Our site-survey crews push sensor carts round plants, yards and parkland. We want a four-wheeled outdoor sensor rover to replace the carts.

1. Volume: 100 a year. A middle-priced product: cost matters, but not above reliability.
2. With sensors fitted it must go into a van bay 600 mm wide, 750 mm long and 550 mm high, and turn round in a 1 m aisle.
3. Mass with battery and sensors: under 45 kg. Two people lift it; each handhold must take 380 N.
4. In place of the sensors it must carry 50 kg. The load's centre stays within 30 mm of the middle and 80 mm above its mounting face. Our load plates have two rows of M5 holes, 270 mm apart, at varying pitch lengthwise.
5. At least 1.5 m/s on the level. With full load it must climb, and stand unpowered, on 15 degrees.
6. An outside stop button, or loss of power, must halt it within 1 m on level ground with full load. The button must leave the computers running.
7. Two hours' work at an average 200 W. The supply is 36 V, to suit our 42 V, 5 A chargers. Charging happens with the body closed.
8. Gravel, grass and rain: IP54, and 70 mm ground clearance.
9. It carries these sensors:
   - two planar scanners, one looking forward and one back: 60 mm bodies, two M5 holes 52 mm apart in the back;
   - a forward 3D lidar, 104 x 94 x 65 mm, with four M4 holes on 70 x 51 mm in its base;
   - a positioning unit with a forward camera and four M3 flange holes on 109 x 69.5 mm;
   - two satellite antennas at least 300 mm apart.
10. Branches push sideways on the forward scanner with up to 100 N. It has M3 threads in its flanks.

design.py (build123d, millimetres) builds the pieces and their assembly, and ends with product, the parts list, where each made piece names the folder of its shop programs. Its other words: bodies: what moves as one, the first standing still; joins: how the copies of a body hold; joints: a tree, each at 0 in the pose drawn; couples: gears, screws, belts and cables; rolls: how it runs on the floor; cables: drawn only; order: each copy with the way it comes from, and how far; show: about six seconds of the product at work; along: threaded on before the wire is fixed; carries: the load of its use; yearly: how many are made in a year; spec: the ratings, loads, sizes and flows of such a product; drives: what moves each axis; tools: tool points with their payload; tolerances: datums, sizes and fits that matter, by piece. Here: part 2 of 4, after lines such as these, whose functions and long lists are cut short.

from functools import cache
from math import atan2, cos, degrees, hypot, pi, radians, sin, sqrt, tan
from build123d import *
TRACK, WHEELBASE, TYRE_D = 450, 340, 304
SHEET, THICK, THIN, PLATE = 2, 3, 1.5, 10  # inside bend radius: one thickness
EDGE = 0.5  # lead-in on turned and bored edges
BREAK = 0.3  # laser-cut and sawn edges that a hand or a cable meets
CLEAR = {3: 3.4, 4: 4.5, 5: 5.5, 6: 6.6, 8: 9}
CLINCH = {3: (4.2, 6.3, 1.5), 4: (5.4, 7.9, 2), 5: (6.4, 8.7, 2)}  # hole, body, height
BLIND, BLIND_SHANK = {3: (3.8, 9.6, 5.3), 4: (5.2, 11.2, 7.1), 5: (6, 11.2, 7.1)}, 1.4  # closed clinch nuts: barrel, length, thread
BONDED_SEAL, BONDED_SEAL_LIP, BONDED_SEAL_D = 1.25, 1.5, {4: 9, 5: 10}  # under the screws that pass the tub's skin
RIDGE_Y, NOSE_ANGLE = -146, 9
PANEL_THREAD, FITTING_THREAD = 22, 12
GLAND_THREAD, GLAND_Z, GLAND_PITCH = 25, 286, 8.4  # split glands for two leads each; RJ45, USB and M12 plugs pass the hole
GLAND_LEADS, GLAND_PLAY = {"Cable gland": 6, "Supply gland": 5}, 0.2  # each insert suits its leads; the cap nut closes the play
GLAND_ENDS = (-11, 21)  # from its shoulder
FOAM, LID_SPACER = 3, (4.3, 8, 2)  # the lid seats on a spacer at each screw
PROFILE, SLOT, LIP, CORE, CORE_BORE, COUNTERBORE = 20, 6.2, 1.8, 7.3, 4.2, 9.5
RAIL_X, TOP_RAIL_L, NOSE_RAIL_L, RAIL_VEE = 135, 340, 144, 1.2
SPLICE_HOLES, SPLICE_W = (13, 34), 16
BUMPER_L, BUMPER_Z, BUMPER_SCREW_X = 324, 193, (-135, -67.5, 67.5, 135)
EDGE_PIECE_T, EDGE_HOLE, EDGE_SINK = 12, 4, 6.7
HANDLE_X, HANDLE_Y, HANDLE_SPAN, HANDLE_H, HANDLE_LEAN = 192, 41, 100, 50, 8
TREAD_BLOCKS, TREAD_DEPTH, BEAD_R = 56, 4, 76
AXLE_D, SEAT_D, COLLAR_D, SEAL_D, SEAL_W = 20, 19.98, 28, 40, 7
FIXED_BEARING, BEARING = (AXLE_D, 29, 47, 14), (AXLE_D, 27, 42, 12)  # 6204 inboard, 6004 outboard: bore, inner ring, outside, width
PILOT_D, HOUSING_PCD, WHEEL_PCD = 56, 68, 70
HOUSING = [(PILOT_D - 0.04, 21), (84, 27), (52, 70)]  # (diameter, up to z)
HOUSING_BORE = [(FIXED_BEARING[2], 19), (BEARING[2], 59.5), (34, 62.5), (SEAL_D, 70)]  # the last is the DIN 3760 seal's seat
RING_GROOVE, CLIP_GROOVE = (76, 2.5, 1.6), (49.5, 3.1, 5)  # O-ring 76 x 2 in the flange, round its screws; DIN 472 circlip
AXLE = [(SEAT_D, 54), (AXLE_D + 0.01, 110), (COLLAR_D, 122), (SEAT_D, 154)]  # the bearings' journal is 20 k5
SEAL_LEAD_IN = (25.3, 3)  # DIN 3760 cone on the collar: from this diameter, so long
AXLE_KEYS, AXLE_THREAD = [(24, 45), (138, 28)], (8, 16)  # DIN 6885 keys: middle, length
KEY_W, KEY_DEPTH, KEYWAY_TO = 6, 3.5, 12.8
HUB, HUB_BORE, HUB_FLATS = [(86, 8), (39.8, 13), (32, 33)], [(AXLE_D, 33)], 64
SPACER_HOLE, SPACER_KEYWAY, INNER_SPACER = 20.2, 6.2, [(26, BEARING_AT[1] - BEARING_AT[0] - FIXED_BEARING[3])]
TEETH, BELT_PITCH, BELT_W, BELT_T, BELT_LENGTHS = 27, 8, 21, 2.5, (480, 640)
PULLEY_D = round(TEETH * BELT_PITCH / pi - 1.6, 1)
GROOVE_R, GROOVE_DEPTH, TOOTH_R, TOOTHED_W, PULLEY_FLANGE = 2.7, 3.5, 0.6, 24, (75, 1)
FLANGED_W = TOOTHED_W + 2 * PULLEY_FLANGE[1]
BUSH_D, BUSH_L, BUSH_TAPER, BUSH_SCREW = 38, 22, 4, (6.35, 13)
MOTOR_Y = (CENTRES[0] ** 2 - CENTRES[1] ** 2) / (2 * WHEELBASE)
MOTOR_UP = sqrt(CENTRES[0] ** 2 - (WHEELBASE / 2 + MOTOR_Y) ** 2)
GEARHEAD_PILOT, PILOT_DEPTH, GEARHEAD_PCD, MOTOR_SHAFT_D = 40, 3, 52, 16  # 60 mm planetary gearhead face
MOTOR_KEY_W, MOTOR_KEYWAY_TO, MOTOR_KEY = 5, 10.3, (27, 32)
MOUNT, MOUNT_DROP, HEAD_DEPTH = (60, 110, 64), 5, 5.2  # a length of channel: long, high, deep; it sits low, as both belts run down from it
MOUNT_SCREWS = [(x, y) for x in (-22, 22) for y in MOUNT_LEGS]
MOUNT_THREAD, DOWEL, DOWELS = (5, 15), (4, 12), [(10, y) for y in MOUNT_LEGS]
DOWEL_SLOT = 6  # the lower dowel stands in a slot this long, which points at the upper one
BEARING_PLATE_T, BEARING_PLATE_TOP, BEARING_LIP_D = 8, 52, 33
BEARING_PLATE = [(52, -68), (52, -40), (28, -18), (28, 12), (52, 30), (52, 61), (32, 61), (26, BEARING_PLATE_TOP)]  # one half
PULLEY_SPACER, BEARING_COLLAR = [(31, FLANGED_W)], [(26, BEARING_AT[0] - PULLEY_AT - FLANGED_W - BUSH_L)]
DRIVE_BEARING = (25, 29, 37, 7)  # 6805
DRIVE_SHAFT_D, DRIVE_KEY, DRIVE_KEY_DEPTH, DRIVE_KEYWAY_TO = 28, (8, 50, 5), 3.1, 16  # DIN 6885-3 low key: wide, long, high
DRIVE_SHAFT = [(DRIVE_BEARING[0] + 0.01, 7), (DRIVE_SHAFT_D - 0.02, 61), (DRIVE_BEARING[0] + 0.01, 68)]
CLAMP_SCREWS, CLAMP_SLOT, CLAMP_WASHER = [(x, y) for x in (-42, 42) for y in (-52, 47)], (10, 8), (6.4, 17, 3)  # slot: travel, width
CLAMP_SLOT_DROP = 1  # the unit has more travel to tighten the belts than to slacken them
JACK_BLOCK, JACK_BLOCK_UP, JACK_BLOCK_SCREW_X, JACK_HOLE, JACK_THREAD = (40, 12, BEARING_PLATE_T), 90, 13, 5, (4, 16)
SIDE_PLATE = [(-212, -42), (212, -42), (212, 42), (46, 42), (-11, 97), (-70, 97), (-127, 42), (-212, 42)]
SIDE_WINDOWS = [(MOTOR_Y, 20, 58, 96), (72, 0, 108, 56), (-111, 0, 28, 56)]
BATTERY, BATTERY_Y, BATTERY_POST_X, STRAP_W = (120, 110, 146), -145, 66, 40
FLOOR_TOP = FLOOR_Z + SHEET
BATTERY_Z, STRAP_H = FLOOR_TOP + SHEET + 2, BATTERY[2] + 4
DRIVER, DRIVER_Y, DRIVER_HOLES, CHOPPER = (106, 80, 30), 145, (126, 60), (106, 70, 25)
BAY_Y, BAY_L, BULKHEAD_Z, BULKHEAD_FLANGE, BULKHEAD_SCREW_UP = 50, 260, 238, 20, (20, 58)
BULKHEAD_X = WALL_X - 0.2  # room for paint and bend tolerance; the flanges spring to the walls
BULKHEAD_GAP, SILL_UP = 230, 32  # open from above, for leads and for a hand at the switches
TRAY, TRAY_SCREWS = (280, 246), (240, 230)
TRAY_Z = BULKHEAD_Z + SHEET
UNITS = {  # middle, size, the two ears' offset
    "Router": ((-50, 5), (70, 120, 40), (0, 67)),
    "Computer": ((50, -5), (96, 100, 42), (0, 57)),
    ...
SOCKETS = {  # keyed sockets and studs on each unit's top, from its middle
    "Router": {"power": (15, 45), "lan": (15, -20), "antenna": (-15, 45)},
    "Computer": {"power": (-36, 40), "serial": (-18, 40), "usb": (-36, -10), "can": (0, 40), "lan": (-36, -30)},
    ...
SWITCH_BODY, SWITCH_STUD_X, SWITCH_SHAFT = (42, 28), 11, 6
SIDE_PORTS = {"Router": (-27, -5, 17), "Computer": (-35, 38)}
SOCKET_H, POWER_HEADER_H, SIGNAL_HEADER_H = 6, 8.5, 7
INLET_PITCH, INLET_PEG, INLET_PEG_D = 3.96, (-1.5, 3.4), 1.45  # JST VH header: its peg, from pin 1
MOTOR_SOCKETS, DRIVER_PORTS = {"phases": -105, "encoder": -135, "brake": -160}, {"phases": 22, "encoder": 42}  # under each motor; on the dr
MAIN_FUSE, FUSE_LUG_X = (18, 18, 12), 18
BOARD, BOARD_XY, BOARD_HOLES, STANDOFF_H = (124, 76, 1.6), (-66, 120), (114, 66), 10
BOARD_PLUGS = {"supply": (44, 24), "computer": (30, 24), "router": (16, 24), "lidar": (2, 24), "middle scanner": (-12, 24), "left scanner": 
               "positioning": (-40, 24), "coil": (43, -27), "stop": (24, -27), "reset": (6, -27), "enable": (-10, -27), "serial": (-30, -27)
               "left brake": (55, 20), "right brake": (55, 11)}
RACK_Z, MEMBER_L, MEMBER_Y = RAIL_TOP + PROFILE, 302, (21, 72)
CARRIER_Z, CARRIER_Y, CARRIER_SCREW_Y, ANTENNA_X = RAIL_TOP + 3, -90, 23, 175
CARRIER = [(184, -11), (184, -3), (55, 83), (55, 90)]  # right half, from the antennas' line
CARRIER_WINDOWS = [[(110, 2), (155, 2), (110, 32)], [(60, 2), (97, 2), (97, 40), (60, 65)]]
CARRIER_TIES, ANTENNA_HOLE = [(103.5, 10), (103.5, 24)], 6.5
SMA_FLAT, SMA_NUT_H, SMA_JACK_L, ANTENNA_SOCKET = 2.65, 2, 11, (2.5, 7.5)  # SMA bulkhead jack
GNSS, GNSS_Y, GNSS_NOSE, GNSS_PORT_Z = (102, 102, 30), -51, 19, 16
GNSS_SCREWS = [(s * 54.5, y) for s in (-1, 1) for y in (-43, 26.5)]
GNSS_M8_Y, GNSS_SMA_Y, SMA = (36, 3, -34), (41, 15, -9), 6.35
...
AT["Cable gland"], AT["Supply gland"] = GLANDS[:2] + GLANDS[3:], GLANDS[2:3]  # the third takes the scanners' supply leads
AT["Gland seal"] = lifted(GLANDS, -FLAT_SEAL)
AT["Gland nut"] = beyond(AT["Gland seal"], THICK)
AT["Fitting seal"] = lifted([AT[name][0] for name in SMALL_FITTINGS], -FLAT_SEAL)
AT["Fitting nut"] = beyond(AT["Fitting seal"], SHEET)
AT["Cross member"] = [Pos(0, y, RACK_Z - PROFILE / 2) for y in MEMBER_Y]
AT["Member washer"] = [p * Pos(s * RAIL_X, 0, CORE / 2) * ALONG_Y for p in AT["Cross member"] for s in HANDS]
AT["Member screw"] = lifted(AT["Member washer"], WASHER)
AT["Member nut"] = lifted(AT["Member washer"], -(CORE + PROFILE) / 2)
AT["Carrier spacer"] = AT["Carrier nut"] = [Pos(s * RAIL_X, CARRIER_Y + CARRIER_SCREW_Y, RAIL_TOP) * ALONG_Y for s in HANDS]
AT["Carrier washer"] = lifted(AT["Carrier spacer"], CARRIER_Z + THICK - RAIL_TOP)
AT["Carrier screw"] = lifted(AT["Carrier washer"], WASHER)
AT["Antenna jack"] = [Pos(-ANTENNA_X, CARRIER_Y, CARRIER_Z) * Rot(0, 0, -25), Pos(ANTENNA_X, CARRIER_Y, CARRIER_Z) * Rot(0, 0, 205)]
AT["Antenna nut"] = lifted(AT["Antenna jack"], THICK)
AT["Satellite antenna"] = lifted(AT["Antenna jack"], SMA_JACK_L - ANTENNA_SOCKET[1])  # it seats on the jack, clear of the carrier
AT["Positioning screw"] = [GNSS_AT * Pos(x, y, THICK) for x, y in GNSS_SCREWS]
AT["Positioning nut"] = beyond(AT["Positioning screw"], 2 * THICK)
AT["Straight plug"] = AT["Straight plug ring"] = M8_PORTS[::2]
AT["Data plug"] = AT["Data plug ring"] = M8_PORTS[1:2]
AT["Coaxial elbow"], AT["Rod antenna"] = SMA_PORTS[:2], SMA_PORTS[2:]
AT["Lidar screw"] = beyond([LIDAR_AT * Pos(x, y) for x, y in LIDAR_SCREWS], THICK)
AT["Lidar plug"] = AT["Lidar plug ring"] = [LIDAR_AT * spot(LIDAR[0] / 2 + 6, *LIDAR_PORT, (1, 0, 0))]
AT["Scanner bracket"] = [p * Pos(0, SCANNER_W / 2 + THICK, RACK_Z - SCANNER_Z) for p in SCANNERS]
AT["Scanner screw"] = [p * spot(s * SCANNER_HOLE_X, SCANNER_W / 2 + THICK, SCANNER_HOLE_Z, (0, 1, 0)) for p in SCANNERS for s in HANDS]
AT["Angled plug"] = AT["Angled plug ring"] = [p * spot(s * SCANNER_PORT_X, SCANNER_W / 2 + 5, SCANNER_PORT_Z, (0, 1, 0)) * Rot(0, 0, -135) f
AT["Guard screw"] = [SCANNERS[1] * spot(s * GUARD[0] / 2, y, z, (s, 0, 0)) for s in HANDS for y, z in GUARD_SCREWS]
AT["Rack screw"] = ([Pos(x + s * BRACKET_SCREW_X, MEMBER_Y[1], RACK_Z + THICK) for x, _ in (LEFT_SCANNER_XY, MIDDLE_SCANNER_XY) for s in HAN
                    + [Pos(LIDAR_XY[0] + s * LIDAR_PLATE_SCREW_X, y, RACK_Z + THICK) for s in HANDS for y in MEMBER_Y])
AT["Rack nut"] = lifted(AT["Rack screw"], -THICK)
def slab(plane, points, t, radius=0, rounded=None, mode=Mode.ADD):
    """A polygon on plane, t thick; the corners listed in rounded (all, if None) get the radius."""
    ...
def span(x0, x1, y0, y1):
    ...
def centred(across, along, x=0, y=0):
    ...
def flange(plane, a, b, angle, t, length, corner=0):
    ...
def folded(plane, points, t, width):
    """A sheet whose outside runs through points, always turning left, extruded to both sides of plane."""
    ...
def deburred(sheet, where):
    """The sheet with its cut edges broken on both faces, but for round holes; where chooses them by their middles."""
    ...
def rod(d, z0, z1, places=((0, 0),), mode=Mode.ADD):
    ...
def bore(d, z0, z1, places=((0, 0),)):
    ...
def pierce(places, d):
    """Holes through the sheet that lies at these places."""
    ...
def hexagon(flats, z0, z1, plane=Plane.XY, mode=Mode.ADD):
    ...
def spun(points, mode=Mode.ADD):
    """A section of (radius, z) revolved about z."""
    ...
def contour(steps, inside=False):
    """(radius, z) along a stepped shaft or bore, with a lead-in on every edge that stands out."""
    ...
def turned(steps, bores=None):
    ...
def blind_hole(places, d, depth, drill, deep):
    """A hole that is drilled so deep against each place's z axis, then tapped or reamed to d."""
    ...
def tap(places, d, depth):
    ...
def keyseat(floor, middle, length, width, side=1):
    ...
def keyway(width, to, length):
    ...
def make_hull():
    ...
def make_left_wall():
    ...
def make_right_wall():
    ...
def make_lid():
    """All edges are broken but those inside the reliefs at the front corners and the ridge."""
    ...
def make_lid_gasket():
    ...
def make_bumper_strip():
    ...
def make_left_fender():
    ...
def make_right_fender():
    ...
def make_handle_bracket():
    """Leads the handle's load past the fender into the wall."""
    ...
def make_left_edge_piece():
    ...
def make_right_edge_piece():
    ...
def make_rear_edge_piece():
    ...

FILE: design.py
@cache
def make_bulkhead():
    """Its end flanges point opposite ways, so that it swings in under the tub's rim."""
    web, half, foot, zone = Plane.XZ.offset(-SHEET), BULKHEAD_X - 2 * SHEET, TRAY[0] / 2, 2 * SHEET
    low, high = BULKHEAD_SCREW_UP[0] - 8, BULKHEAD_SCREW_UP[1] + 10
    side = [(foot - 40, low), (foot - 40, zone), (foot, zone), (foot, low), (half, low), (half, high), (BULKHEAD_GAP / 2 + 16, high), (BULKHEAD_GAP / 2, SILL_UP)]
    with BuildPart() as bulkhead:
        slab(web, side + [(-x, z) for x, z in side[::-1]], SHEET, 3, (6, 7, 8, 9))
        for x in (foot, 40 - foot):
            flange(web, (x, zone), (x - 40, zone), -90, SHEET, BULKHEAD_FLANGE, 3)
        flange(web, (half, high), (half, low), -90, SHEET, BULKHEAD_FLANGE - 2, 3)
        flange(web, (-half, low), (-half, high), 90, SHEET, BULKHEAD_FLANGE - 2, 3)
        pierce(BULKHEAD_SCREWS + [Pos(s * TRAY_SCREWS[0] / 2, (BAY_L - TRAY_SCREWS[1]) / 2) for s in HANDS], CLINCH[4][0])
    return bulkhead.part


def channel(across, along, lip, t=SHEET):
    """A tray with a lip turned up at each end of x."""
    x, y = across / 2 - 2 * t, along / 2
    slab(Plane.XY, span(-x, x, -y, y), t)
    return [flange(Plane.XY, (s * x, s * y), (s * x, -s * y), 90, t, lip, 4) for s in HANDS]


def make_electronics_tray():
    here = Pos(0, -BAY_Y, -TRAY_Z)
    with BuildPart() as tray:
        channel(*TRAY, 12)
        pierce([here * p for p in AT["Tray screw"]], 5)
        pierce([here * p for p in AT["Unit nut"]], CLINCH[4][0])
        pierce([here * p for p in AT["Board standoff"]], 4.2)
    return tray.part


def make_battery_tray():
    with BuildPart() as tray:
        channel(BATTERY[1] + 2 * SHEET + 1, 2 * BATTERY_POST_X + 18, 24)
        pierce([(0, s * BATTERY_POST_X) for s in HANDS], 6)
    return tray.part


def make_battery_strap():
    with BuildPart() as strap:
        channel(STRAP_W, 2 * BATTERY_POST_X + 18, 8)
        pierce([(0, s * BATTERY_POST_X) for s in HANDS], 6)
    return strap.part


@cache
def make_battery_pad():
    with BuildPart() as pad:
        slab(Plane.XY, centred(BATTERY[0] - 6, STRAP_W - 4 * SHEET), FOAM, 3)
    return pad.part


# ---------------------------------------------------------------- rails and rack
def profile_outline(vee=0):
    half, root = PROFILE / 2, CORE / 2
    mouth = [(half, SLOT / 2 + vee), (half - vee, SLOT / 2)] if vee else [(half, SLOT / 2)]
    slot = [*mouth, (half - LIP, SLOT / 2), (half - LIP, 6), (7.1, 6), (root, root - 1.1)]
    side = [(half, 0.8 - half), *((x, -y) for x, y in slot), *slot[::-1], (half, half - 0.8)]
    return [p for c, s in ((1, 0), (0, 1), (-1, 0), (0, -1)) for p in ((c * x - s * y, s * x + c * y) for x, y in side)]


def profile(plane, length, vee=0):
    slab(plane, profile_outline(vee), length)
    bore(CORE_BORE, 0, length, [plane.location])


def rail(length):
    with BuildPart() as part:
        profile(Plane.XY, length, RAIL_VEE)
        chamfer([edge for end in part.faces().filter_by(Plane.XY) for edge in end.outer_wire().edges()], BREAK)
    return part.part


def bolted_rail(length, holes):
    with BuildPart() as part:
        profile(Plane.YZ.offset(-length / 2), length)
        with Locations(*[(x, 0, PROFILE / 2) for x in holes]):
            CounterBoreHole(CLEAR[5] / 2, COUNTERBORE / 2, (PROFILE - CORE) / 2)
    return part.part


@cache
def make_top_rail():
    return rail(TOP_RAIL_L)


@cache
def make_nose_rail():
    return rail(NOSE_RAIL_L)


@cache
def make_bumper():
    return bolted_rail(BUMPER_L, BUMPER_SCREW_X)


@cache
def make_cross_member():
    return bolted_rail(MEMBER_L, (-RAIL_X, RAIL_X))


@cache
def make_rail_splice():
    end, low, high = SPLICE_HOLES[1] + 8, (PROFILE - SPLICE_W) / 2, (PROFILE + SPLICE_W) / 2
    nose = [tuple(Vector(-end, z).rotate(Axis.Z, NOSE_ANGLE))[:2] for z in (high, low)]
    with BuildPart() as splice:
        slab(Plane.XY, [(end, low), (end, high), (-setback(high, NOSE_ANGLE), high), *nose, (-setback(low, NOSE_ANGLE), low)], THICK, 2, (0, 1, 3, 4))
        pierce(SPLICE_POINTS, CLEAR[5])
    return splice.part


def carrier_blank():
    with BuildPart() as carrier:
        slab(Plane.XY, CARRIER + [(-x, y) for x, y in CARRIER[::-1]], THICK, 4)
        for s in HANDS:
            rod(21, 0, THICK, [(s * ANTENNA_X, 0)])
            for window in CARRIER_WINDOWS:
                slab(Plane.XY, [(s * x, y) for x, y in window], THICK, 1.5, mode=Mode.SUBTRACT)
            pierce([(s * RAIL_X, CARRIER_SCREW_Y)], CLEAR[5])
            pierce([(s * x, y) for x, y in CARRIER_TIES], 3)
        with BuildSketch(*[Pos(0, -CARRIER_Y, -CARRIER_Z) * p for p in AT["Antenna jack"]]):  # D holes of SMA bulkhead jacks
            Circle(ANTENNA_HOLE / 2)
            split(bisect_by=Plane.YZ.offset(SMA_FLAT + 0.1), keep=Keep.BOTTOM)
        extrude(amount=THICK, mode=Mode.SUBTRACT)
        pierce([(x, y + GNSS_Y - CARRIER_Y) for x, y in GNSS_SCREWS], CLINCH[3][0])
    return carrier.part


def make_antenna_carrier():
    return deburred(carrier_blank(), lambda p: hypot(abs(p.X) - ANTENNA_X, p.Y) > ANTENNA_HOLE)  # outline and windows


def make_lidar_plate():
    with BuildPart() as plate:
        slab(Plane.XY, centred(*LIDAR_PLATE), THICK, 3)
        pierce(LIDAR_SCREWS, CLEAR[4])
        pierce([(s * LIDAR_PLATE_SCREW_X, y - LIDAR_XY[1]) for s in HANDS for y in MEMBER_Y], CLEAR[5])
    return plate.part


@cache
def make_scanner_bracket():
    width, foot, height = BRACKET
    with BuildPart() as bracket:
        folded(Plane.YZ, [(-foot, 0), (0, 0), (0, height)], THICK, width)
        fillet(bracket.edges().filter_by(Axis.Y).group_by(Axis.Z)[-1], 7)
        fillet(bracket.edges().filter_by(Axis.Z).group_by(Axis.Y)[0], 4)
        slab(Plane.XZ, centred(BRACKET_NOTCH[0], 2 * BRACKET_NOTCH[1]), 11, 2, mode=Mode.SUBTRACT)
        with BuildSketch(Plane.XZ):
            with Locations(*[(s * SCANNER_HOLE_X, SCANNER_Z + SCANNER_HOLE_Z - RACK_Z) for s in HANDS]):
                Circle(CLEAR[5] / 2)
            with Locations(*[(s * 35, 24) for s in HANDS]):
                Circle(2)
            with Locations(*[(s * 35, 15.5) for s in HANDS]):
                SlotOverall(7, 4, rotation=90)
        extrude(amount=THICK, mode=Mode.SUBTRACT)
        with BuildSketch():
            with Locations(*[(s * x, -22.5) for s in HANDS for x in (BRACKET_SCREW_X, 35)]):
                SlotCenterToCenter(6, CLEAR[5], rotation=90)
        extrude(amount=THICK, mode=Mode.SUBTRACT)
    return bracket.part


def make_scanner_guard():
    """A post on each side shields the window; the floor is notched for the heads of the bracket's screws."""
    middle, lip, (foot, tip, top) = GUARD[1] / 2, GUARD[2] - 2 * THICK, GUARD_POST
    end = top - 2 * THICK
    with BuildPart() as guard:
        for side in channel(GUARD[0], GUARD[1], lip, THICK):
            slab(side, [(middle - foot / 2, lip), (middle + foot / 2, lip), (middle + tip / 2, end), (middle - tip / 2, end)], THICK, 3, (2, 3))
        slab(Plane.XY, span(-GUARD_NOTCH[0] / 2, GUARD_NOTCH[0] / 2, GUARD_NOTCH[1], middle + 1), THICK, 2, (0, 1), Mode.SUBTRACT)
        pierce([spot(s * GUARD[0] / 2, y + 2, z + GUARD_DROP, (s, 0, 0)) for s in HANDS for y, z in GUARD_SCREWS], 3.6)
    return guard.part


def sleeve(steps, hole):
    with BuildPart() as part:
        turned(steps, [(hole, steps[-1][1])])
    return part.part


@cache
def make_carrier_spacer():
    return ring(CLEAR[5], *CARRIER_SPACER[0])


@cache
def make_fender_spacer():
    return sleeve(FENDER_SPACER, CLEAR[5])


# ---------------------------------------------------------------- drive
SIDE_PLATE_THREADS = {5: [(s * WHEELBASE / 2 + x, y) for s in HANDS for x, y in circle_of(6, HOUSING_PCD)]
                      + [(MOTOR_Y + s * JACK_BLOCK_SCREW_X, JACK_BLOCK_UP) for s in HANDS],
                      6: [(MOTOR_Y + x, MOTOR_UP + y) for x, y in CLAMP_SCREWS]}


@cache
def make_side_plate():
    axles = [(s * WHEELBASE / 2, 0) for s in HANDS]
    with BuildPart() as plate:
        slab(Plane.XY, SIDE_PLATE, PLATE, 20)
        for x, y, across, high in SIDE_WINDOWS:
            slab(Plane.XY, centred(across, high, x, y), PLATE, 10, mode=Mode.SUBTRACT)
        with Locations(*[(x, y, PLATE) for x, y in axles]):
            CounterSinkHole(PILOT_D / 2, PILOT_D / 2 + EDGE, PLATE, 90)
        for d, points in SIDE_PLATE_THREADS.items():
            bore(d, 0, PLATE, points)
    return plate.part


@cache
def make_bearing_housing():
    (d, wide, deep), seat = RING_GROOVE, HOUSING[0][1]
    with BuildPart() as housing:
        turned(HOUSING, HOUSING_BORE)
        spun(span(d / 2, d / 2 + wide, seat, seat + deep), Mode.SUBTRACT)
        bore(*CLIP_GROOVE)
        bore(CLEAR[5], HOUSING[0][1], HOUSING[1][1], circle_of(6, HOUSING_PCD))
    return housing.part


def axle_contour(steps):
    (d, long), shoulder = SEAL_LEAD_IN, AXLE[1][1]
    cone = {(COLLAR_D / 2 - EDGE, shoulder): (d / 2, shoulder), (COLLAR_D / 2, shoulder + EDGE): (COLLAR_D / 2, shoulder + long)}
    return [cone.get(p, p) for p in contour(steps)]


@cache
def make_axle():
    length = AXLE[-1][1]
    with BuildPart() as axle:
        spun([*axle_contour(AXLE), (0, length), (0, 0)])
        tap([FLIP, Pos(0, 0, length)], *AXLE_THREAD)
        for middle, length in AXLE_KEYS:
            keyseat(AXLE_D / 2 - KEY_DEPTH, middle, length, KEY_W)
    return axle.part


@cache
def make_inner_spacer():
    return sleeve(INNER_SPACER, SPACER_HOLE)


@cache
def make_bearing_collar():
    return sleeve(BEARING_COLLAR, SPACER_HOLE)


@cache
def make_pulley_spacer():
    """Fills the belt track that an axle doesn't use."""
    with BuildPart() as spacer:
        turned(PULLEY_SPACER, [(SPACER_HOLE, FLANGED_W)])
        keyway(SPACER_KEYWAY, KEYWAY_TO, FLANGED_W)
    return spacer.part


@cache
def make_hub():
    with BuildPart() as hub:
        turned(HUB, HUB_BORE)
        slab(Plane.XY, centred(HUB_FLATS, HUB_FLATS), HUB[-1][1], mode=Mode.INTERSECT)
        keyway(KEY_W, KEYWAY_TO, HUB[-1][1])
        bore(8, 0, HUB[0][1], circle_of(4, WHEEL_PCD, 45))  # M8
    return hub.part


@cache
def make_drive_shaft():
    length = DRIVE_SHAFT[-1][1]
    with BuildPart() as shaft:
        turned(DRIVE_SHAFT, [(MOTOR_SHAFT_D, length)])
        keyway(MOTOR_KEY_W, MOTOR_KEYWAY_TO, length)
        keyseat(DRIVE_SHAFT_D / 2 - DRIVE_KEY_DEPTH, length / 2, DRIVE_KEY[1], DRIVE_KEY[0], -1)
    return shaft.part


@cache
def make_motor_mount():
    (long, high, deep), seat = MOUNT, DRIVE_BEARING[2]
    with BuildPart() as mount:
        slab(Plane.XY, centred(long, high, y=-MOUNT_DROP), deep)
        slab(Plane.XY.offset(PLATE), centred(long, high - 2 * PLATE, y=-MOUNT_DROP), deep, mode=Mode.SUBTRACT)
        with Locations(FLIP):
            CounterSinkHole(GEARHEAD_PILOT / 2, GEARHEAD_PILOT / 2 + EDGE, PILOT_DEPTH, 90)
        with Locations((0, 0, PLATE)):
            CounterSinkHole(seat / 2, seat / 2 + EDGE, PLATE, 90)  # sliding seat of the 6805
        with Locations(*[(x, y, PLATE) for x, y in circle_of(4, GEARHEAD_PCD, 45)]):
            CounterBoreHole(CLEAR[5] / 2, COUNTERBORE / 2, HEAD_DEPTH, PLATE)
        tap([(x, y, deep) for x, y in MOUNT_SCREWS], *MOUNT_THREAD)
        blind_hole([(x, y, deep) for x, y in DOWELS], DOWEL[0], DOWEL[1] / 2, DOWEL[0] - 0.2, DOWEL[1] / 2 + 2)
    return mount.part


def bearing_plate_blank():
    with BuildPart() as blank:
        slab(Plane.XY, BEARING_PLATE + [(-x, y) for x, y in BEARING_PLATE[::-1]], BEARING_PLATE_T, 5)
        with BuildSketch():
            Circle(BEARING_LIP_D / 2)
            with Locations(*[(x, y - CLAMP_SLOT_DROP) for x, y in CLAMP_SCREWS]):
                SlotCenterToCenter(*CLAMP_SLOT, rotation=90)
        extrude(amount=BEARING_PLATE_T, mode=Mode.SUBTRACT)
    return blank.part

@cache
def make_bearing_plate():
    (_, _, seat, deep), blank = DRIVE_BEARING, bearing_plate_blank()
    with BuildPart() as plate:
        add(blank)
        with Locations(FLIP):
            CounterSinkHole(seat / 2, seat / 2 + EDGE, deep, 90)
        with BuildSketch(), Locations(DOWELS[0]):
            SlotOverall(DOWEL_SLOT, DOWEL[0], rotation=90)
        extrude(amount=BEARING_PLATE_T, mode=Mode.SUBTRACT)
        bore(DOWEL[0], 0, BEARING_PLATE_T, DOWELS[1:])
        with Locations(*[(x, y, BEARING_PLATE_T) for x, y in MOUNT_SCREWS]):
            CounterBoreHole(CLEAR[5] / 2, COUNTERBORE / 2, HEAD_DEPTH)
        tap([JACK_TAP], *JACK_THREAD)
    return plate.part


@cache
def make_jack_block():
    long, high, thick = JACK_BLOCK
    with BuildPart() as block:
        slab(Plane.XY, centred(long, high), thick)
        bore(CLEAR[5], 0, thick, [(s * JACK_BLOCK_SCREW_X, 0) for s in HANDS])
        bore(JACK_HOLE, -high, 0, [JACK_SEAT])
    return block.part


def make_power_board():
    with BuildPart() as board:
        slab(Plane.XY, centred(*BOARD[:2]), BOARD[2])
        pierce(corners_of(*BOARD_HOLES), 3.2)
        pierce([Pos(*BOARD_PLUGS["supply"]) * Pos(-INLET_PITCH / 2, 0) * Pos(*INLET_PEG)], INLET_PEG_D)
    return board.part


# ---------------------------------------------------------------- bought: wheels and drive
def tyre_section(crown, shoulder, widest, bead):
    """A section about the wheel's middle plane, closed along the rim; points are (radius, half width)."""
    with BuildSketch(Plane.XZ, mode=Mode.PRIVATE) as section:
        with BuildLine():
            tread = ThreePointArc((crown - 5, -0.68 * shoulder[1]), (crown, 0), (crown - 5, 0.68 * shoulder[1]))
            for s in HANDS:
                k, (a, b, c) = (s + 1) // 2, ((r, s * z) for r, z in (shoulder, widest, bead))
                TangentArc(tread @ k, a, tangent=(tread % k) * s)
                ThreePointArc(a, b, c)
                Line(c, (BEAD_R, s * (bead[1] - 2)))
            Line((BEAD_R, 2 - bead[1]), (BEAD_R, bead[1] - 2))
        make_face()
    return section.sketch


TYRE_ROOM = (TYRE_D / 2 - 9, (128, 36), (110, 39.5), (86, 27))


@cache
def make_tyre():
    """Four rows of chevron blocks; the two halves are half a pitch apart."""
    rows = [[(-8.5, 1.2), (4, 1.2), (9, 10), (4, 18.8), (-8.5, 18.8), (-3.5, 10)],
            [(-8.5, 21.2), (4, 21.2), (8.5, 29.5), (4.5, 38), (-1, 40), (-6.5, 37), (-4, 29.5)]]
    with BuildPart() as blocks:
        for s in HANDS:
            for row in rows:
                slab(Plane.YZ.rotated((0, 0, s * 90 / TREAD_BLOCKS)).offset(128), [(y, s * z) for y, z in row], 30)
        revolve(tyre_section(TYRE_D / 2, (134, 41.5), (110, 46), (86, 33)).rotate(Axis.Z, -20), Axis.Z, 40, mode=Mode.INTERSECT)
        revolve(tyre_section(TYRE_D / 2 - 6, (130, 38.5), (110, 42), (86, 30)).rotate(Axis.Z, -20), Axis.Z, 40, mode=Mode.SUBTRACT)
    pitch = 360 / TREAD_BLOCKS
    with BuildPart() as segment:
        revolve(tyre_section(TYRE_D / 2 - TREAD_DEPTH, (131, 41), (110, 44.5), (86, 33)).rotate(Axis.Z, -20), Axis.Z, 40)
        revolve(tyre_section(*TYRE_ROOM).rotate(Axis.Z, -30), Axis.Z, 60, mode=Mode.SUBTRACT)
        with PolarLocations(0, 2, 0, 2 * pitch):
            add(blocks.part)
        ends = [Plane.ZX, Plane.XZ.rotated((0, 0, pitch))]
        for end in ends:
            split(bisect_by=end)
    skin = [f for f in segment.faces() if not any(end.contains(f.center(), 0.001) for end in ends)]
    return Solid(Shell([Rot(0, 0, k * pitch) * f for k in range(TREAD_BLOCKS) for f in skin]))


@cache
def make_inner_tube():
    with BuildPart() as tube:
        revolve(tyre_section(*TYRE_ROOM), Axis.Z)
        with BuildSketch(Plane.XZ):
            add(Plane.XZ.to_local_coords(tyre_section(*TYRE_ROOM).face()))
            offset(amount=-1.5)
        revolve(axis=Axis.Z, mode=Mode.SUBTRACT)
    return tube.part


@cache
def make_rim():
    """Two pressed halves for a 6 inch bead, with their four bolts and the valve"""
    half = [(BEAD_R, 31), (86, 33), (88, 37), (86, 38), (84.5, 34.7), (74, 32.7), (74, 9), (67, 2), (20, 2)]
    with BuildPart() as rim:
        spun(half + [(r, -z) for r, z in half[::-1]])
        pierce(circle_of(4, WHEEL_PCD, 45), CLEAR[8])
        for x, y in circle_of(4, 114):
            hexagon(13, -8, 7, Plane((x, y, 0)))
        rod(7, 0, 26, [Rot(0, 0, 45) * Pos(73.5, 0, 13) * Rot(0, -55, 0)])
    return rim.part


@cache
def ring(inner, outer, height):
    with BuildPart() as part:
        spun(span(inner / 2, outer / 2, 0, height))
    return part.part


@cache
def outer_ring(bearing):
    _, inner, outside, width = bearing
    with BuildPart() as part:
        spun(span(inner / 2 + 0.05, outside / 2, 0, width))
        chamfer(part.edges().filter_by(GeomType.CIRCLE).group_by(SortBy.RADIUS)[-1], 0.3)
    return part.part


def inner_ring(bearing):
    hole, inner, _, width = bearing
    return ring(hole, inner, width)


@cache
def make_shaft_seal():
    """The main lip faces the bearings and the dust lip the wheel; the room between them is packed with grease."""
    lip, out = COLLAR_D / 2, SEAL_D / 2
    with BuildPart() as seal:
        spun([(out, 0), (out, SEAL_W), (lip + 0.5, SEAL_W), (lip, SEAL_W - 0.5), (lip + 0.9, 5), (lip, 2), (lip + 0.5, 1), (lip + 1.9, 1), (lip + 1.9, 5),
              (out - 1.5, 5), (out - 1.5, 0)])
    return seal.part


@cache
def make_o_ring():
    with BuildPart() as part:
        Torus(RING_GROOVE[0] / 2 + 1, 1)
    return part.part


@cache
def make_circlip():
    with BuildPart() as clip:
        spun(span(20.4, CLIP_GROOVE[0] / 2, 0, 1.75))
        slab(Plane.XY, span(0, 30, -5, 5), 2, mode=Mode.SUBTRACT)
        pierce([(20.8, -7.5), (20.8, 7.5)], 2)
    return clip.part


@cache
def key(width, length, height=None):
    with BuildPart() as part:
        with BuildSketch():
            SlotOverall(length, width, rotation=90)
        extrude(amount=height or width)
    return part.part


@cache
def make_gearmotor():
    with BuildPart() as motor:
        rod(46, -196, -180)  # encoder
        slab(Plane.XY.offset(-180), centred(58, 58), 30, 12)  # spring-applied brake
        slab(Plane.XY.offset(-150), centred(60, 60), 80, 10)  # motor
        slab(Plane.XY.offset(-70), centred(60, 60), 8, 4)  # flange
        rod(59, -62, 0)  # gearhead
        rod(GEARHEAD_PILOT - 0.03, 0, PILOT_DEPTH - EDGE)
        rod(13, -2, SOCKET_H, [spot(0, -30, z, (0, -1, 0)) for z in MOTOR_SOCKETS.values()])
        bore(20.1, -20, PILOT_DEPTH)
        bore(5, -10, 0, circle_of(4, GEARHEAD_PCD, 45))
    return motor.part


@cache
def make_gearmotor_shaft():
    with BuildPart() as shaft:
        rod(20, -20, PILOT_DEPTH - EDGE)
        rod(MOTOR_SHAFT_D - 0.03, 0, 48)
        keyseat(5, *MOTOR_KEY, MOTOR_KEY_W)
    return shaft.part


BUSH_SCREWS = [(0, s * BUSH_D / 2) for s in HANDS]


def taper(length, mode=Mode.ADD):
    spun([(0, 0), (BUSH_D / 2, 0), (BUSH_D / 2 - length * tan(radians(BUSH_TAPER)), length), (0, length)], mode)
    rod(BUSH_SCREW[0], 0, BUSH_SCREW[1], BUSH_SCREWS, mode)


@cache
def taper_bush(hole, key_width, keyway_to):
    """A slit cone that its two set screws draw into the pulley and shut on the shaft."""
    with BuildPart() as bush:
        taper(BUSH_L)
        bore(hole, 0, BUSH_L)
        keyway(key_width, keyway_to, BUSH_L)
        slab(Plane.XY, span(-BUSH_D, 0, -0.75, 0.75), BUSH_L, mode=Mode.SUBTRACT)
        for x, y in BUSH_SCREWS:
            hexagon(3.2, 0, 4, Plane((x, y, 0)), Mode.SUBTRACT)
    return bush.part


@cache
def pulley(flanged):
    d, t = PULLEY_FLANGE
    with BuildPart() as part:
        with BuildSketch(Plane.XY.offset(t if flanged else 0)) as teeth:
            Circle(PULLEY_D / 2)
            with PolarLocations(PULLEY_D / 2, TEETH):
                SlotOverall(2 * GROOVE_DEPTH, 2 * GROOVE_R, mode=Mode.SUBTRACT)
            fillet([v for v in teeth.vertices() if abs(hypot(v.X, v.Y) - PULLEY_D / 2) < 0.001], TOOTH_R)
        extrude(amount=TOOTHED_W, dir=UP)
        if flanged:
            rod(d, 0, t, [(0, 0, 0), (0, 0, t + TOOTHED_W)])
        taper(FLANGED_W, Mode.SUBTRACT)
    return part.part


@cache
def belt(centres):
    """The belt's back, lying on the tooth tips; its teeth are left off"""
    with BuildPart() as part:
        with BuildSketch(), Locations((centres / 2, 0)):
            SlotCenterToCenter(centres, PULLEY_D + 2 * BELT_T)
            SlotCenterToCenter(centres, PULLEY_D, mode=Mode.SUBTRACT)
        extrude(amount=BELT_W / 2, both=True)
    return part.part


@cache
def make_handle():
    plane, y, top = Plane.YZ.rotated((0, HANDLE_LEAN, 0)), HANDLE_SPAN / 2, HANDLE_H - 6
    with BuildPart() as handle:
        with BuildLine(plane) as path:
            FilletPolyline((-y, -5), (-y, top), (y, top), (y, -5), radius=20)
        with BuildSketch(Plane(plane.from_local_coords((-y, -5)), x_dir=plane.z_dir, z_dir=plane.y_dir)):
            Ellipse(10.5, 6)
        sweep(path=path.line)
        split(bisect_by=Plane.XY)
        bore(6, 0, 13, [(0, -y), (0, y)])
    return handle.part


# ---------------------------------------------------------------- bought: electrics
def sockets(name, top):
    for x, y in SOCKETS[name].values():
        slab(Plane.XY.offset(top - 1), centred(11, 9, x, y), SOCKET_H + 1, 3, (0, 1))


def unit(name):
    """A cased unit on two ears, with its sockets on top."""
    _, (across, along, high), (dx, dy) = UNITS[name]
    with BuildPart() as part:
        slab(Plane.XY, centred(across, along), high, 19 if name == "Contactor" else 4)
        chamfer(part.edges().group_by(Axis.Z)[-1], 1)
        slab(Plane.XY, centred(2 * dx + 11, 2 * dy + 11), SHEET, 3)
        pierce([(-dx, -dy), (dx, dy)], CLEAR[4])
        if name == "Computer":
            with Locations((10, -12, high)), GridLocations(7, 1, 9, 1):
                Box(4, 70, 14, mode=Mode.SUBTRACT)  # cooling fins
        for y in SIDE_PORTS.get(name, ()):
            with Locations((across / 2 * (1 if name == "Computer" else -1), y, high - 10)):
                Box(2 * SOCKET_H, 14, 12)  # RJ45
        sockets(name, high)
    return part.part


def make_battery():
    with BuildPart() as battery:
        slab(Plane.XY, centred(*BATTERY[:2]), BATTERY[2], 6)
        fillet(battery.edges().filter_by(Plane.XY), 2)
        sockets("Battery", BATTERY[2])
        bore(6, -10, 0, [BATTERY_PLUS])  # M6 terminal
    return battery.part


def make_main_fuse():
    """It sits on the battery's plus terminal; its screw is insulated from the lug on top."""
    across, along, high = MAIN_FUSE
    with BuildPart() as fuse:
        slab(Plane.XY, centred(across, along), high, 2)
        slab(Plane.XY.offset(high - 4), span(0, FUSE_LUG_X + 5, -5, 5), 4, 2)
        Hole(CLEAR[6] / 2)
    return fuse.part


def cooled_case(name, across, along, high):
    """A power unit whose base lies on the hull."""
    slab(Plane.XY, centred(DRIVER_HOLES[0] + 14, along + 4), 2 * SHEET, 4)
    slab(Plane.XY, centred(across, along), high, 4)
    bore(6, 0, 2 * SHEET, corners_of(*DRIVER_HOLES))
    sockets(name, high)


def make_motor_driver():
    with BuildPart() as driver:
        cooled_case("Motor driver", *DRIVER)
        with Locations(*[(s * x, -DRIVER[1] / 2, DRIVER[2] / 2) for s in HANDS for x in DRIVER_PORTS.values()]):
            Box(14, 2 * SOCKET_H, 12)
    return driver.part


def make_brake_chopper():
    with BuildPart() as chopper:
        cooled_case("Brake chopper", *CHOPPER)
    return chopper.part


CONTROL_DEPTH = 36


def control(head):
    """A 22 mm panel device: contact block and threaded barrel under this head."""
    r = PANEL_THREAD / 2
    spun([(0, -CONTROL_DEPTH), (r - 1, -CONTROL_DEPTH), (r - 1, -12), (r, -12), (r, 0), *head])


def make_stop_button():
    with BuildPart() as button:
        control([(15, 0), (15, 9), (10, 10), (10, 17), (20, 19), (20, 26), (16, 30), (0, 32)])
    return button.part


def make_reset_button():
    with BuildPart() as button:
        control([(13.5, 0), (13.5, 1.5), (12, 3), (9, 3), (9, 2), (8.5, 2), (8.5, 3.5), (0, 3.5)])
    return button.part


def make_main_switch():
    with BuildPart() as switch:
        rod(SWITCH_BODY[0], 0, SWITCH_BODY[1])
        rod(8, 0, SWITCH_BODY[1] + SOCKET_H, [(s * SWITCH_STUD_X, 0) for s in HANDS])
        rod(PANEL_THREAD, -12, 0)
        slab(Plane.XY.offset(-22), centred(SWITCH_SHAFT, SWITCH_SHAFT), 10)
    return switch.part


def make_switch_knob():
    with BuildPart() as knob:
        rod(32, -17, -13)
        slab(Plane.XY.offset(-29), centred(11, 36), 13, 4)
        slab(Plane.XY.offset(-22), centred(SWITCH_SHAFT - 0.1, SWITCH_SHAFT - 0.1), 10, mode=Mode.SUBTRACT)
    return knob.part


def make_charge_socket():
    with BuildPart() as socket:
        control([(15, 0), (15, 3), (12, 3), (12, 5), (14, 5), (14, 13), (12, 15), (0, 15)])
    return socket.part


@cache
def fitting(flats, head):
    """An M12 x 1.5 wall fitting: thread, hexagon and this head."""
    with BuildPart() as part:
        spun([(0, -8), (FITTING_THREAD / 2, -8), (FITTING_THREAD / 2, 5.5), *head, (0, head[-1][1])])
        hexagon(flats, 0, 3.5)
    return part.part


@cache
def cable_gland(name):
    """Two halves close round a slit insert, on leads that have their plugs; drawn as one"""
    r, (inner, outer) = GLAND_THREAD / 2, GLAND_ENDS
    with BuildPart() as gland:
        spun([(0, inner), (r, inner), (r, 0), (14, 0), (14, outer - 4), (11, outer), (0, outer)])
        hexagon(30, 0, 6)
        bore(GLAND_LEADS[name] + GLAND_PLAY, inner, outer, [(s * GLAND_PITCH / 2, 0) for s in HANDS])
    return gland.part


def make_vent():
    return fitting(17, ((8, 5.5), (8, 8), (6, 9)))


def make_radio_antenna():
    return fitting(17, ((14, 5.5), (13, 20), (10, 24)))


# ---------------------------------------------------------------- bought: sensors
def gnss_case():
    x, y = GNSS[0] / 2, GNSS[1] / 2
    with BuildSketch(mode=Mode.PRIVATE) as outline:
        with BuildLine():
            Polyline((x, -y), (x, y), (-x, y), (-x, -y))
            ThreePointArc((-x, -y), (0, -y - GNSS_NOSE), (x, -y))
        make_face()
        fillet(outline.vertices(), 4)
    return outline.sketch


def make_camera_window():
    with BuildPart() as window:
        slab(Plane.XZ.offset(GNSS[1] / 2 + GNSS_NOSE - 5), centred(35, 18, 0, 16), 6, 4)
        extrude(gnss_case(), amount=GNSS[2], dir=UP, mode=Mode.INTERSECT)
        lens = [spot(0, -GNSS[1] / 2 - GNSS_NOSE, 16, (0, -1, 0))]
        bore(11, -1.5, 1, lens)
        rod(6, -1.5, -0.5, lens)
        bore(1.5, -0.6, 1, [lens[0] * Pos(0, 7.2)])  # status lamp
    return window.part


def make_positioning_unit():
    x = GNSS[0] / 2
    with BuildPart() as case:
        extrude(gnss_case(), amount=GNSS[2], dir=UP)
        fillet(case.edges().group_by(Axis.Z)[-1], 1)
        slab(Plane.XY, centred(116, 96), THICK, 2)
        pierce(GNSS_SCREWS, CLEAR[3])
        slab(Plane.XZ.offset(GNSS[1] / 2 + GNSS_NOSE - 5), centred(35, 18, 0, 16), 6, 4, mode=Mode.SUBTRACT)
        for s, ports, d, collar in ((-1, GNSS_M8_Y, 8, 2), (1, GNSS_SMA_Y, SMA, 3)):
            places = [spot(s * x, y, GNSS_PORT_Z, (s, 0, 0)) for y in ports]
            rod(d + 2, 0, collar, places)
            rod(d, 0, collar + 5, places)
    return case.part


def screw_heads(points, top, d):
    """The sunk socket heads of a bought unit's own screws."""
    bore(d + 1.2, top - 2, top, points)
    rod(d, top - 2, top - 0.2, points)
    for x, y in points:
        hexagon(d / 2, top - 1.6, top, Plane((x, y, 0)), Mode.SUBTRACT)


def make_box_lidar():
    across, along, high = LIDAR
    with BuildPart() as lidar:
        slab(Plane.XY, centred(across, along), high, 4)
        chamfer(lidar.edges().group_by(Axis.Z)[-1], 1)
        for x, y in corners_of(across, along - 10):
            slab(Plane.XY.offset(high - 7), centred(8, 9, x, y), 7, 2)  # corner lugs
        screw_heads(corners_of(across, along - 10), high, 5)
        with BuildSketch(Plane.XY.offset(high - 3)):  # seam of the cover
            Rectangle(across - 8, along + 2)
            Rectangle(across - 8, along - 0.8, mode=Mode.SUBTRACT)
            with Locations(*[(s * across / 2, 0) for s in HANDS]):
                Rectangle(0.8, along - 19)
        extrude(amount=0.4, mode=Mode.SUBTRACT)
        slab(Plane.XZ.offset(along / 2 - 2), centred(*LIDAR_WINDOW[:2], 0, LIDAR_WINDOW[2]), 2, 5, mode=Mode.SUBTRACT)
        with Locations((0, along / 2, 30)), GridLocations(7, 1, 12, 1):
            Box(4, 10, 46, mode=Mode.SUBTRACT)  # fins
        port = [spot(across / 2, *LIDAR_PORT, (1, 0, 0))]
        rod(16, 0, 6, port)
        rod(12, 0, 14, port)
        bore(4, 0, 9, LIDAR_SCREWS)
    return lidar.part


def make_lidar_window():
    with BuildPart() as window:
        slab(Plane.XZ.offset(LIDAR[1] / 2 - 2), centred(*LIDAR_WINDOW[:2], 0, LIDAR_WINDOW[2]), 1.5, 5)
    return window.part


def scanner_back():
    """Two M12 sockets and two M5 holes, and the four screws of the hood."""
    ports = [spot(s * SCANNER_PORT_X, SCANNER_W / 2, SCANNER_PORT_Z, (0, 1, 0)) for s in HANDS]
    slab(Plane.XZ.offset(-SCANNER_W / 2 - 5), centred(40, 15, 0, SCANNER_PORT_Z), 5.5, 3)
    rod(12, 5, 13, ports)
    bore(5, -8, 0, [spot(s * SCANNER_HOLE_X, SCANNER_W / 2, SCANNER_HOLE_Z, (0, 1, 0)) for s in HANDS])
    screw_heads(corners_of(51, 49), SCANNER_H, 5)


def make_left_scanner():
    with BuildPart() as scanner:
        slab(Plane.XY, centred(SCANNER_W + 2, SCANNER_W), SCANNER_H - 13, 1.5)
        slab(Plane.XY.offset(SCANNER_H - 13), centred(SCANNER_W + 6, SCANNER_W), 13, 2.5)
        scanner_back()
    return scanner.part


def make_middle_scanner():
    half = SCANNER_W / 2
    with BuildPart() as scanner:
        with BuildSketch(Plane.XY.offset(SHEET)) as outline:
            with BuildLine():
                Polyline((half, 1 - half), (half, half), (-half, half), (-half, 1 - half))
                ThreePointArc((-half, 1 - half), (0, -half - 3), (half, 1 - half))
            make_face()
            fillet(outline.vertices(), 1)
        extrude(amount=SCANNER_H - SHEET, dir=UP)
        bosses = [spot(s * half, y, z, (s, 0, 0)) for s in HANDS for y, z in GUARD_SCREWS]
        rod(9, 0, 2, bosses)
        bore(3, -6, 2, bosses)
        scanner_back()
    return scanner.part


@cache
def scanner_window(height):
    with BuildPart() as hood:
        spun([(0, 0), (26, 0), (26, 2), (24.8, 3), (23.2, height), (0, height)])
        fillet(hood.edges().filter_by(GeomType.CIRCLE).sort_by(Axis.Z)[-1], 1.5)
        with BuildSketch(Plane.XZ.rotated((0, 0, 135))):  # an arc marks the field of view
            Polygon(*span(17, 19, height - 0.4, height), align=None)
        revolve(axis=Axis.Z, revolution_arc=270, mode=Mode.SUBTRACT)
        bore(4, height - 0.4, height)
    return hood.part


@cache
def coupling(thread, flats, length, depth):
    """The threaded metal ring of a round connector."""
    with BuildPart() as part:
        rod(flats - 0.4, 0, length)
        hexagon(flats, 0.3 * length, 0.85 * length)
        bore(thread, 0, depth)
    return part.part


@cache
def boot(d, z0, z1):
    with BuildPart() as part:
        spun([(0, z0), (d / 2, z0), (d / 2, z1 - 12), (d / 2 - 0.6, z1 - 10), (d / 2 - 0.6, z1 - 2), (d / 2, z1 - 1), (d / 2, z1), (0, z1)])
        rod(d - 0.3, 0, 1, [(0, 0, z1 - z) for z in (4, 6.5, 9)])  # ribs of the strain relief
    return part.part


@cache
def make_angled_plug():
    with BuildPart() as plug:
        rod(14.5, 12, ELBOW_Z + 7.5)
        fillet(plug.edges().sort_by(Axis.Z)[-1], 5)
        arm = [spot(0, 0, ELBOW_Z, (1, 0, 0))]
        rod(13, 0, ELBOW_ARM - 8, arm)
        rod(9.5, 0, ELBOW_ARM, arm)
        rod(11, ELBOW_ARM - 2, ELBOW_ARM, arm)
    return plug.part


def make_data_plug():
    with BuildPart() as plug:
        rod(9, 10, 18)
        fillet(plug.edges().sort_by(Axis.Z)[-1], 2)
        rod(7.6, 0, 19, [spot(0, 0, 14, (0, 1, 0))])
    return plug.part


@cache
def make_coaxial_elbow():
    with BuildPart() as elbow:
        hexagon(8, 0, 8)
        rod(5, 8, 11)
        slab(Plane.XY.offset(11), centred(7, 7), 7)
        rod(4.5, 0, 11, [spot(0, 0, 14.5, (0, -1, 0))])
        bore(SMA, 0, 5)
    return elbow.part


@cache
def make_antenna_jack():
    with BuildPart() as jack:
        slab(Plane.XY.offset(-11), centred(9, 9), 11, 1)
        rod(SMA, 0, SMA_JACK_L)
        slab(Plane.XY, span(SMA_FLAT, SMA, -SMA, SMA), SMA_JACK_L, mode=Mode.SUBTRACT)
        rod(4.5, 0, 12, [spot(0, 0, -6, (1, 0, 0))])
    return jack.part


@cache
def make_satellite_antenna():
    with BuildPart() as antenna:
        spun([(0, 0), (12.7, 0), (13.7, 1), (13.7, 17), (12.6, 18.5), (12, 60), (0, 60)])
        fillet(antenna.edges().filter_by(GeomType.CIRCLE).sort_by(Axis.Z)[-1], 1.2)
        bore(2, 59.6, 60)
        bore(11, 0, ANTENNA_SOCKET[0])  # room for the jack's nut
        bore(SMA, *ANTENNA_SOCKET)
    return antenna.part


def make_rod_antenna():
    hinge = Pos(0, 0, 32) * Rot(0, 0, 3) * Rot(0, -90, 0)
    with BuildPart() as antenna:
        with Locations(hinge * Pos(0, 0, -7)):
            Cone(5.3, 6.3, 125, align=ON_BASE)
        fillet(antenna.edges().filter_by(GeomType.CIRCLE), 2)
        spun([(0, 0), (6.5, 0), (6.5, 10), (5.8, 11), (5.8, 24), (3.5, 24), (3.5, 32), (0, 32)])
        bore(SMA, 0, 5)
        bore(1.6, 0, 10, circle_of(10, 13.6))  # grip flutes
        with Locations(hinge * Pos(0, 0, 12)):
            Torus(5.5, 0.35, mode=Mode.SUBTRACT)  # seam of the sleeve
        bore(4, 4.6, 7, [spot(0, 0, 32, (0, 1, 0))])  # hinge rivet
    return antenna.part


# ---------------------------------------------------------------- bought: fasteners
@cache
def cap_screw(d, length):
    head, socket = {3: (5.5, 2.5), 4: (7, 3), 5: (8.5, 4), 6: (10, 5), 8: (13, 6)}[d]
    with BuildPart() as screw:
        spun([*shank(d, length, 0), (head / 2, 0), (head / 2, 0.9 * d), (0.45 * head, d), (0, d)])
        hexagon(socket, 0.45 * d, d, mode=Mode.SUBTRACT)
    return screw.part


def shank(d, length, top):
    return [(0, -length), (0.4 * d, -length), (d / 2, 0.1 * d - length), (d / 2, top)]


@cache
def button_screw(d, length):
    r, h = {3: 2.85, 4: 3.8, 5: 4.75, 6: 5.25, 8: 7}[d], 0.55 * d
    with BuildPart() as screw:
        with BuildSketch(Plane.XZ):
            with BuildLine():
                Polyline((0.45 * r, h), (0, h), *shank(d, length, 0), (r, 0), (r, 0.15 * h))
                RadiusArc((r, 0.15 * h), (0.45 * r, h), -1.3 * r)
            make_face()
        revolve(axis=Axis.Z)
        hexagon({3: 2, 4: 2.5, 5: 3, 6: 4, 8: 5}[d], 0.4 * h, h, mode=Mode.SUBTRACT)
    return screw.part


@cache
def sunk_screw(d, length):
    with BuildPart() as screw:
        spun([*shank(d, length, -0.62 * d), (1.12 * d, 0), (0, 0)])
        hexagon({3: 2, 4: 2.5}[d], -0.44 * d, 0, mode=Mode.SUBTRACT)
    return screw.part


@cache
def clinch_nut(d):
    hole, body, height = CLINCH[d]
    with BuildPart() as nut:
        spun([(d / 2, -0.9), (hole / 2, -0.9), (hole / 2, 0), (body / 2, 0), (body / 2, height), (d / 2, height)])
    return nut.part


@cache
def blind_nut(d):
    (hole, body, height), (barrel, length, deep) = CLINCH[d], BLIND[d]
    with BuildPart() as nut:
        rod(hole, -BLIND_SHANK, 0)
        rod(body, 0, height)
        rod(barrel, 0, length - BLIND_SHANK)
        bore(d, -BLIND_SHANK, deep - BLIND_SHANK)
    return nut.part


def bonded_seal(d):
    """A stainless ring that carries the screw's load, and a rubber lip inside it; drawn as one ring"""
    return ring(d, BONDED_SEAL_D[d], BONDED_SEAL_LIP)


@cache
def hex_nut(d, flats, height, collar=0):
    with BuildPart() as nut:
        hexagon(flats, 0, height)
        if collar:
            rod(flats - 0.7, height, height + collar)
        Hole(d / 2)
    return nut.part


@cache
def make_mount_dowel():
    with BuildPart() as dowel:
        turned([DOWEL])
    return dowel.part


@cache
def make_slot_nut():
    """Lies along x, with the rail's face at z = 0."""
    half = [(2.9, -0.4), (2.9, -LIP), (5.5, -LIP), (5.5, -2.9), (3.1, -5.3)]
    with BuildPart() as nut:
        slab(Plane.YZ.offset(-4), half + [(-y, z) for y, z in half[::-1]], 8)
        Hole(2.5)
    return nut.part


@cache
def make_battery_post():
    with BuildPart() as post:
        hexagon(10, 0, STRAP_H)
        bore(5, 0, 14, [(0, 0, 0), (0, 0, STRAP_H - 14)])
    return post.part


@cache
def make_floor_stud():
    with BuildPart() as stud:
        spun([(0, 0), (2.5, 0), (2.5, 14.4), (1.9, 15), (0, 15)])
    return stud.part


@cache
def make_bumper_cap():
    with BuildPart() as cap:
        slab(Plane.XY, centred(PROFILE, PROFILE), 3, 1.5)
        rod(CORE_BORE + 0.2, -7, 0)
    return cap.part


@cache
def make_edge_insert():
    with BuildPart() as insert:
        spun(span(1.5, EDGE_HOLE / 2, -6, 0))
    return insert.part


@cache
def make_bulkhead_grommet():
    long = BULKHEAD_GAP - 6
    with BuildPart() as grommet:
        slab(Plane.YZ.offset(-long / 2), span(-SHEET, SHEET, -5, 1.5), long, 1.5, (2, 3))
        slab(Plane.YZ.offset(-long / 2), span(-SHEET / 2, SHEET / 2, -5, 0), long, mode=Mode.SUBTRACT)
    return grommet.part


if __name__ == "__main__":
    assembly = Compound(children=[
        Location() * make_hull(),  # Hull-1
        Location() * make_left_wall(),  # Left wall-1
        Location() * make_right_wall(),  # Right wall-1
        Location() * make_lid(),  # Lid-1
        Location() * make_lid_gasket(),  # Lid gasket-1
        Location() * make_left_fender(),  # Left fender-1
        Location() * make_right_fender(),  # Right fender-1
        Location() * make_left_edge_piece(),  # Left edge piece-1
        Location() * make_right_edge_piece(),  # Right edge piece-1
        Pos(0, BAY_Y, TRAY_Z) * make_electronics_tray(),  # Electronics tray-1
        Pos(0, BATTERY_Y, FLOOR_TOP) * ALONG_Y * make_battery_tray(),  # Battery tray-1
        Pos(0, BATTERY_Y, FLOOR_TOP + SHEET + STRAP_H) * ALONG_Y * make_battery_strap(),  # Battery strap-1
        Pos(*BOARD_XY, TRAY_Z + STANDOFF_H) * make_power_board(),  # Power board-1
        Pos(0, CARRIER_Y, CARRIER_Z) * make_antenna_carrier(),  # Antenna carrier-1
        Pos(*LIDAR_XY, RACK_Z) * make_lidar_plate(),  # Lidar plate-1
        SCANNERS[1] * Pos(0, -2, -GUARD_DROP) * make_scanner_guard(),  # Scanner guard-1
        GNSS_AT * make_positioning_unit(),  # Positioning unit-1
        GNSS_AT * make_camera_window(),  # Camera window-1
        LIDAR_AT * make_box_lidar(),  # Box lidar-1
        LIDAR_AT * make_lidar_window(),  # Lidar window-1
        SCANNERS[0] * make_left_scanner(),  # Left scanner-1
        SCANNERS[1] * make_middle_scanner(),  # Middle scanner-1
        SCANNERS[0] * Pos(0, 0, SCANNER_H) * scanner_window(36),  # Left scanner window-1
        SCANNERS[1] * Pos(0, 0, SCANNER_H) * scanner_window(38),  # Middle scanner window-1

        *[p * make_rear_edge_piece() for p in AT["Rear edge piece"]],  # Rear edge piece
        *[p * make_handle() for p in AT["Handle"]],  # Handle
        *[p * make_handle_bracket() for p in AT["Handle bracket"]],  # Handle bracket
        *[p * make_bumper() for p in AT["Bumper"]],  # Bumper
        *[p * make_bumper_cap() for p in AT["Bumper cap"]],  # Bumper cap
        *[p * make_bumper_strip() for p in AT["Bumper strip"]],  # Bumper strip
        *[p * make_top_rail() for p in AT["Top rail"]],  # Top rail
        *[p * make_nose_rail() for p in AT["Nose rail"]],  # Nose rail
        *[p * make_rail_splice() for p in AT["Rail splice"]],  # Rail splice
        *[p * make_cross_member() for p in AT["Cross member"]],  # Cross member
        *[p * make_scanner_bracket() for p in AT["Scanner bracket"]],  # Scanner bracket
        *[p * make_carrier_spacer() for p in AT["Carrier spacer"]],  # Carrier spacer
        *[p * make_fender_spacer() for p in AT["Fender spacer"]],  # Fender spacer
        *[p * make_bulkhead() for p in AT["Bulkhead"]],  # Bulkhead
        *[p * make_bulkhead_grommet() for p in AT["Bulkhead grommet"]],  # Bulkhead grommet
        *[p * make_battery_pad() for p in AT["Battery pad"]],  # Battery pad
        *[p * make_battery_post() for p in AT["Battery post"]],  # Battery post
        *[p * make_side_plate() for p in AT["Side plate"]],  # Side plate
        *[p * make_bearing_housing() for p in AT["Bearing housing"]],  # Bearing housing
        *[p * outer_ring(BEARING) for p in AT["Bearing outer ring"]],  # Bearing outer ring
        *[p * outer_ring(FIXED_BEARING) for p in AT["Fixed bearing outer ring"]],  # Fixed bearing outer ring
        *[p * outer_ring(DRIVE_BEARING) for p in AT["Drive bearing outer ring"]],  # Drive bearing outer ring
        *[p * make_shaft_seal() for p in AT["Shaft seal"]],  # Shaft seal
        *[p * make_circlip() for p in AT["Circlip"]],  # Circlip
        *[p * make_bearing_collar() for p in AT["Bearing collar"]],  # Bearing collar
        *[p * make_pulley_spacer() for p in AT["Pulley spacer"]],  # Pulley spacer
        *[p * make_inner_spacer() for p in AT["Inner spacer"]],  # Inner spacer
        *[p * make_axle() for p in AT["Axle"]],  # Axle
        *[p * make_hub() for p in AT["Hub"]],  # Hub
        *[p * pulley(flanged=False) for p in AT["Axle pulley"]],  # Axle pulley
        *[p * taper_bush(AXLE_D, KEY_W, KEYWAY_TO) for p in AT["Axle taper bush"]],  # Axle taper bush
        *[p * make_rim() for p in AT["Rim"]],  # Rim
        *[p * make_inner_tube() for p in AT["Inner tube"]],  # Inner tube
        *[p * make_tyre() for p in AT["Tyre"]],  # Tyre
        *[p * make_gearmotor_shaft() for p in AT["Gearmotor shaft"]],  # Gearmotor shaft
        *[p * make_motor_mount() for p in AT["Motor mount"]],  # Motor mount
        *[p * make_bearing_plate() for p in AT["Bearing plate"]],  # Bearing plate
        *[p * make_drive_shaft() for p in AT["Drive shaft"]],  # Drive shaft
        *[p * make_jack_block() for p in AT["Jack block"]],  # Jack block
        *[p * make_mount_dowel() for p in AT["Mount dowel"]],  # Mount dowel
        *[p * pulley(flanged=True) for p in AT["Motor pulley"]],  # Motor pulley
        *[p * taper_bush(DRIVE_SHAFT_D, DRIVE_KEY[0], DRIVE_KEYWAY_TO) for p in AT["Motor taper bush"]],  # Motor taper bush
        *[p * make_battery() for p in AT["Battery"]],  # Battery
        *[p * make_motor_driver() for p in AT["Motor driver"]],  # Motor driver
        *[p * make_brake_chopper() for p in AT["Brake chopper"]],  # Brake chopper
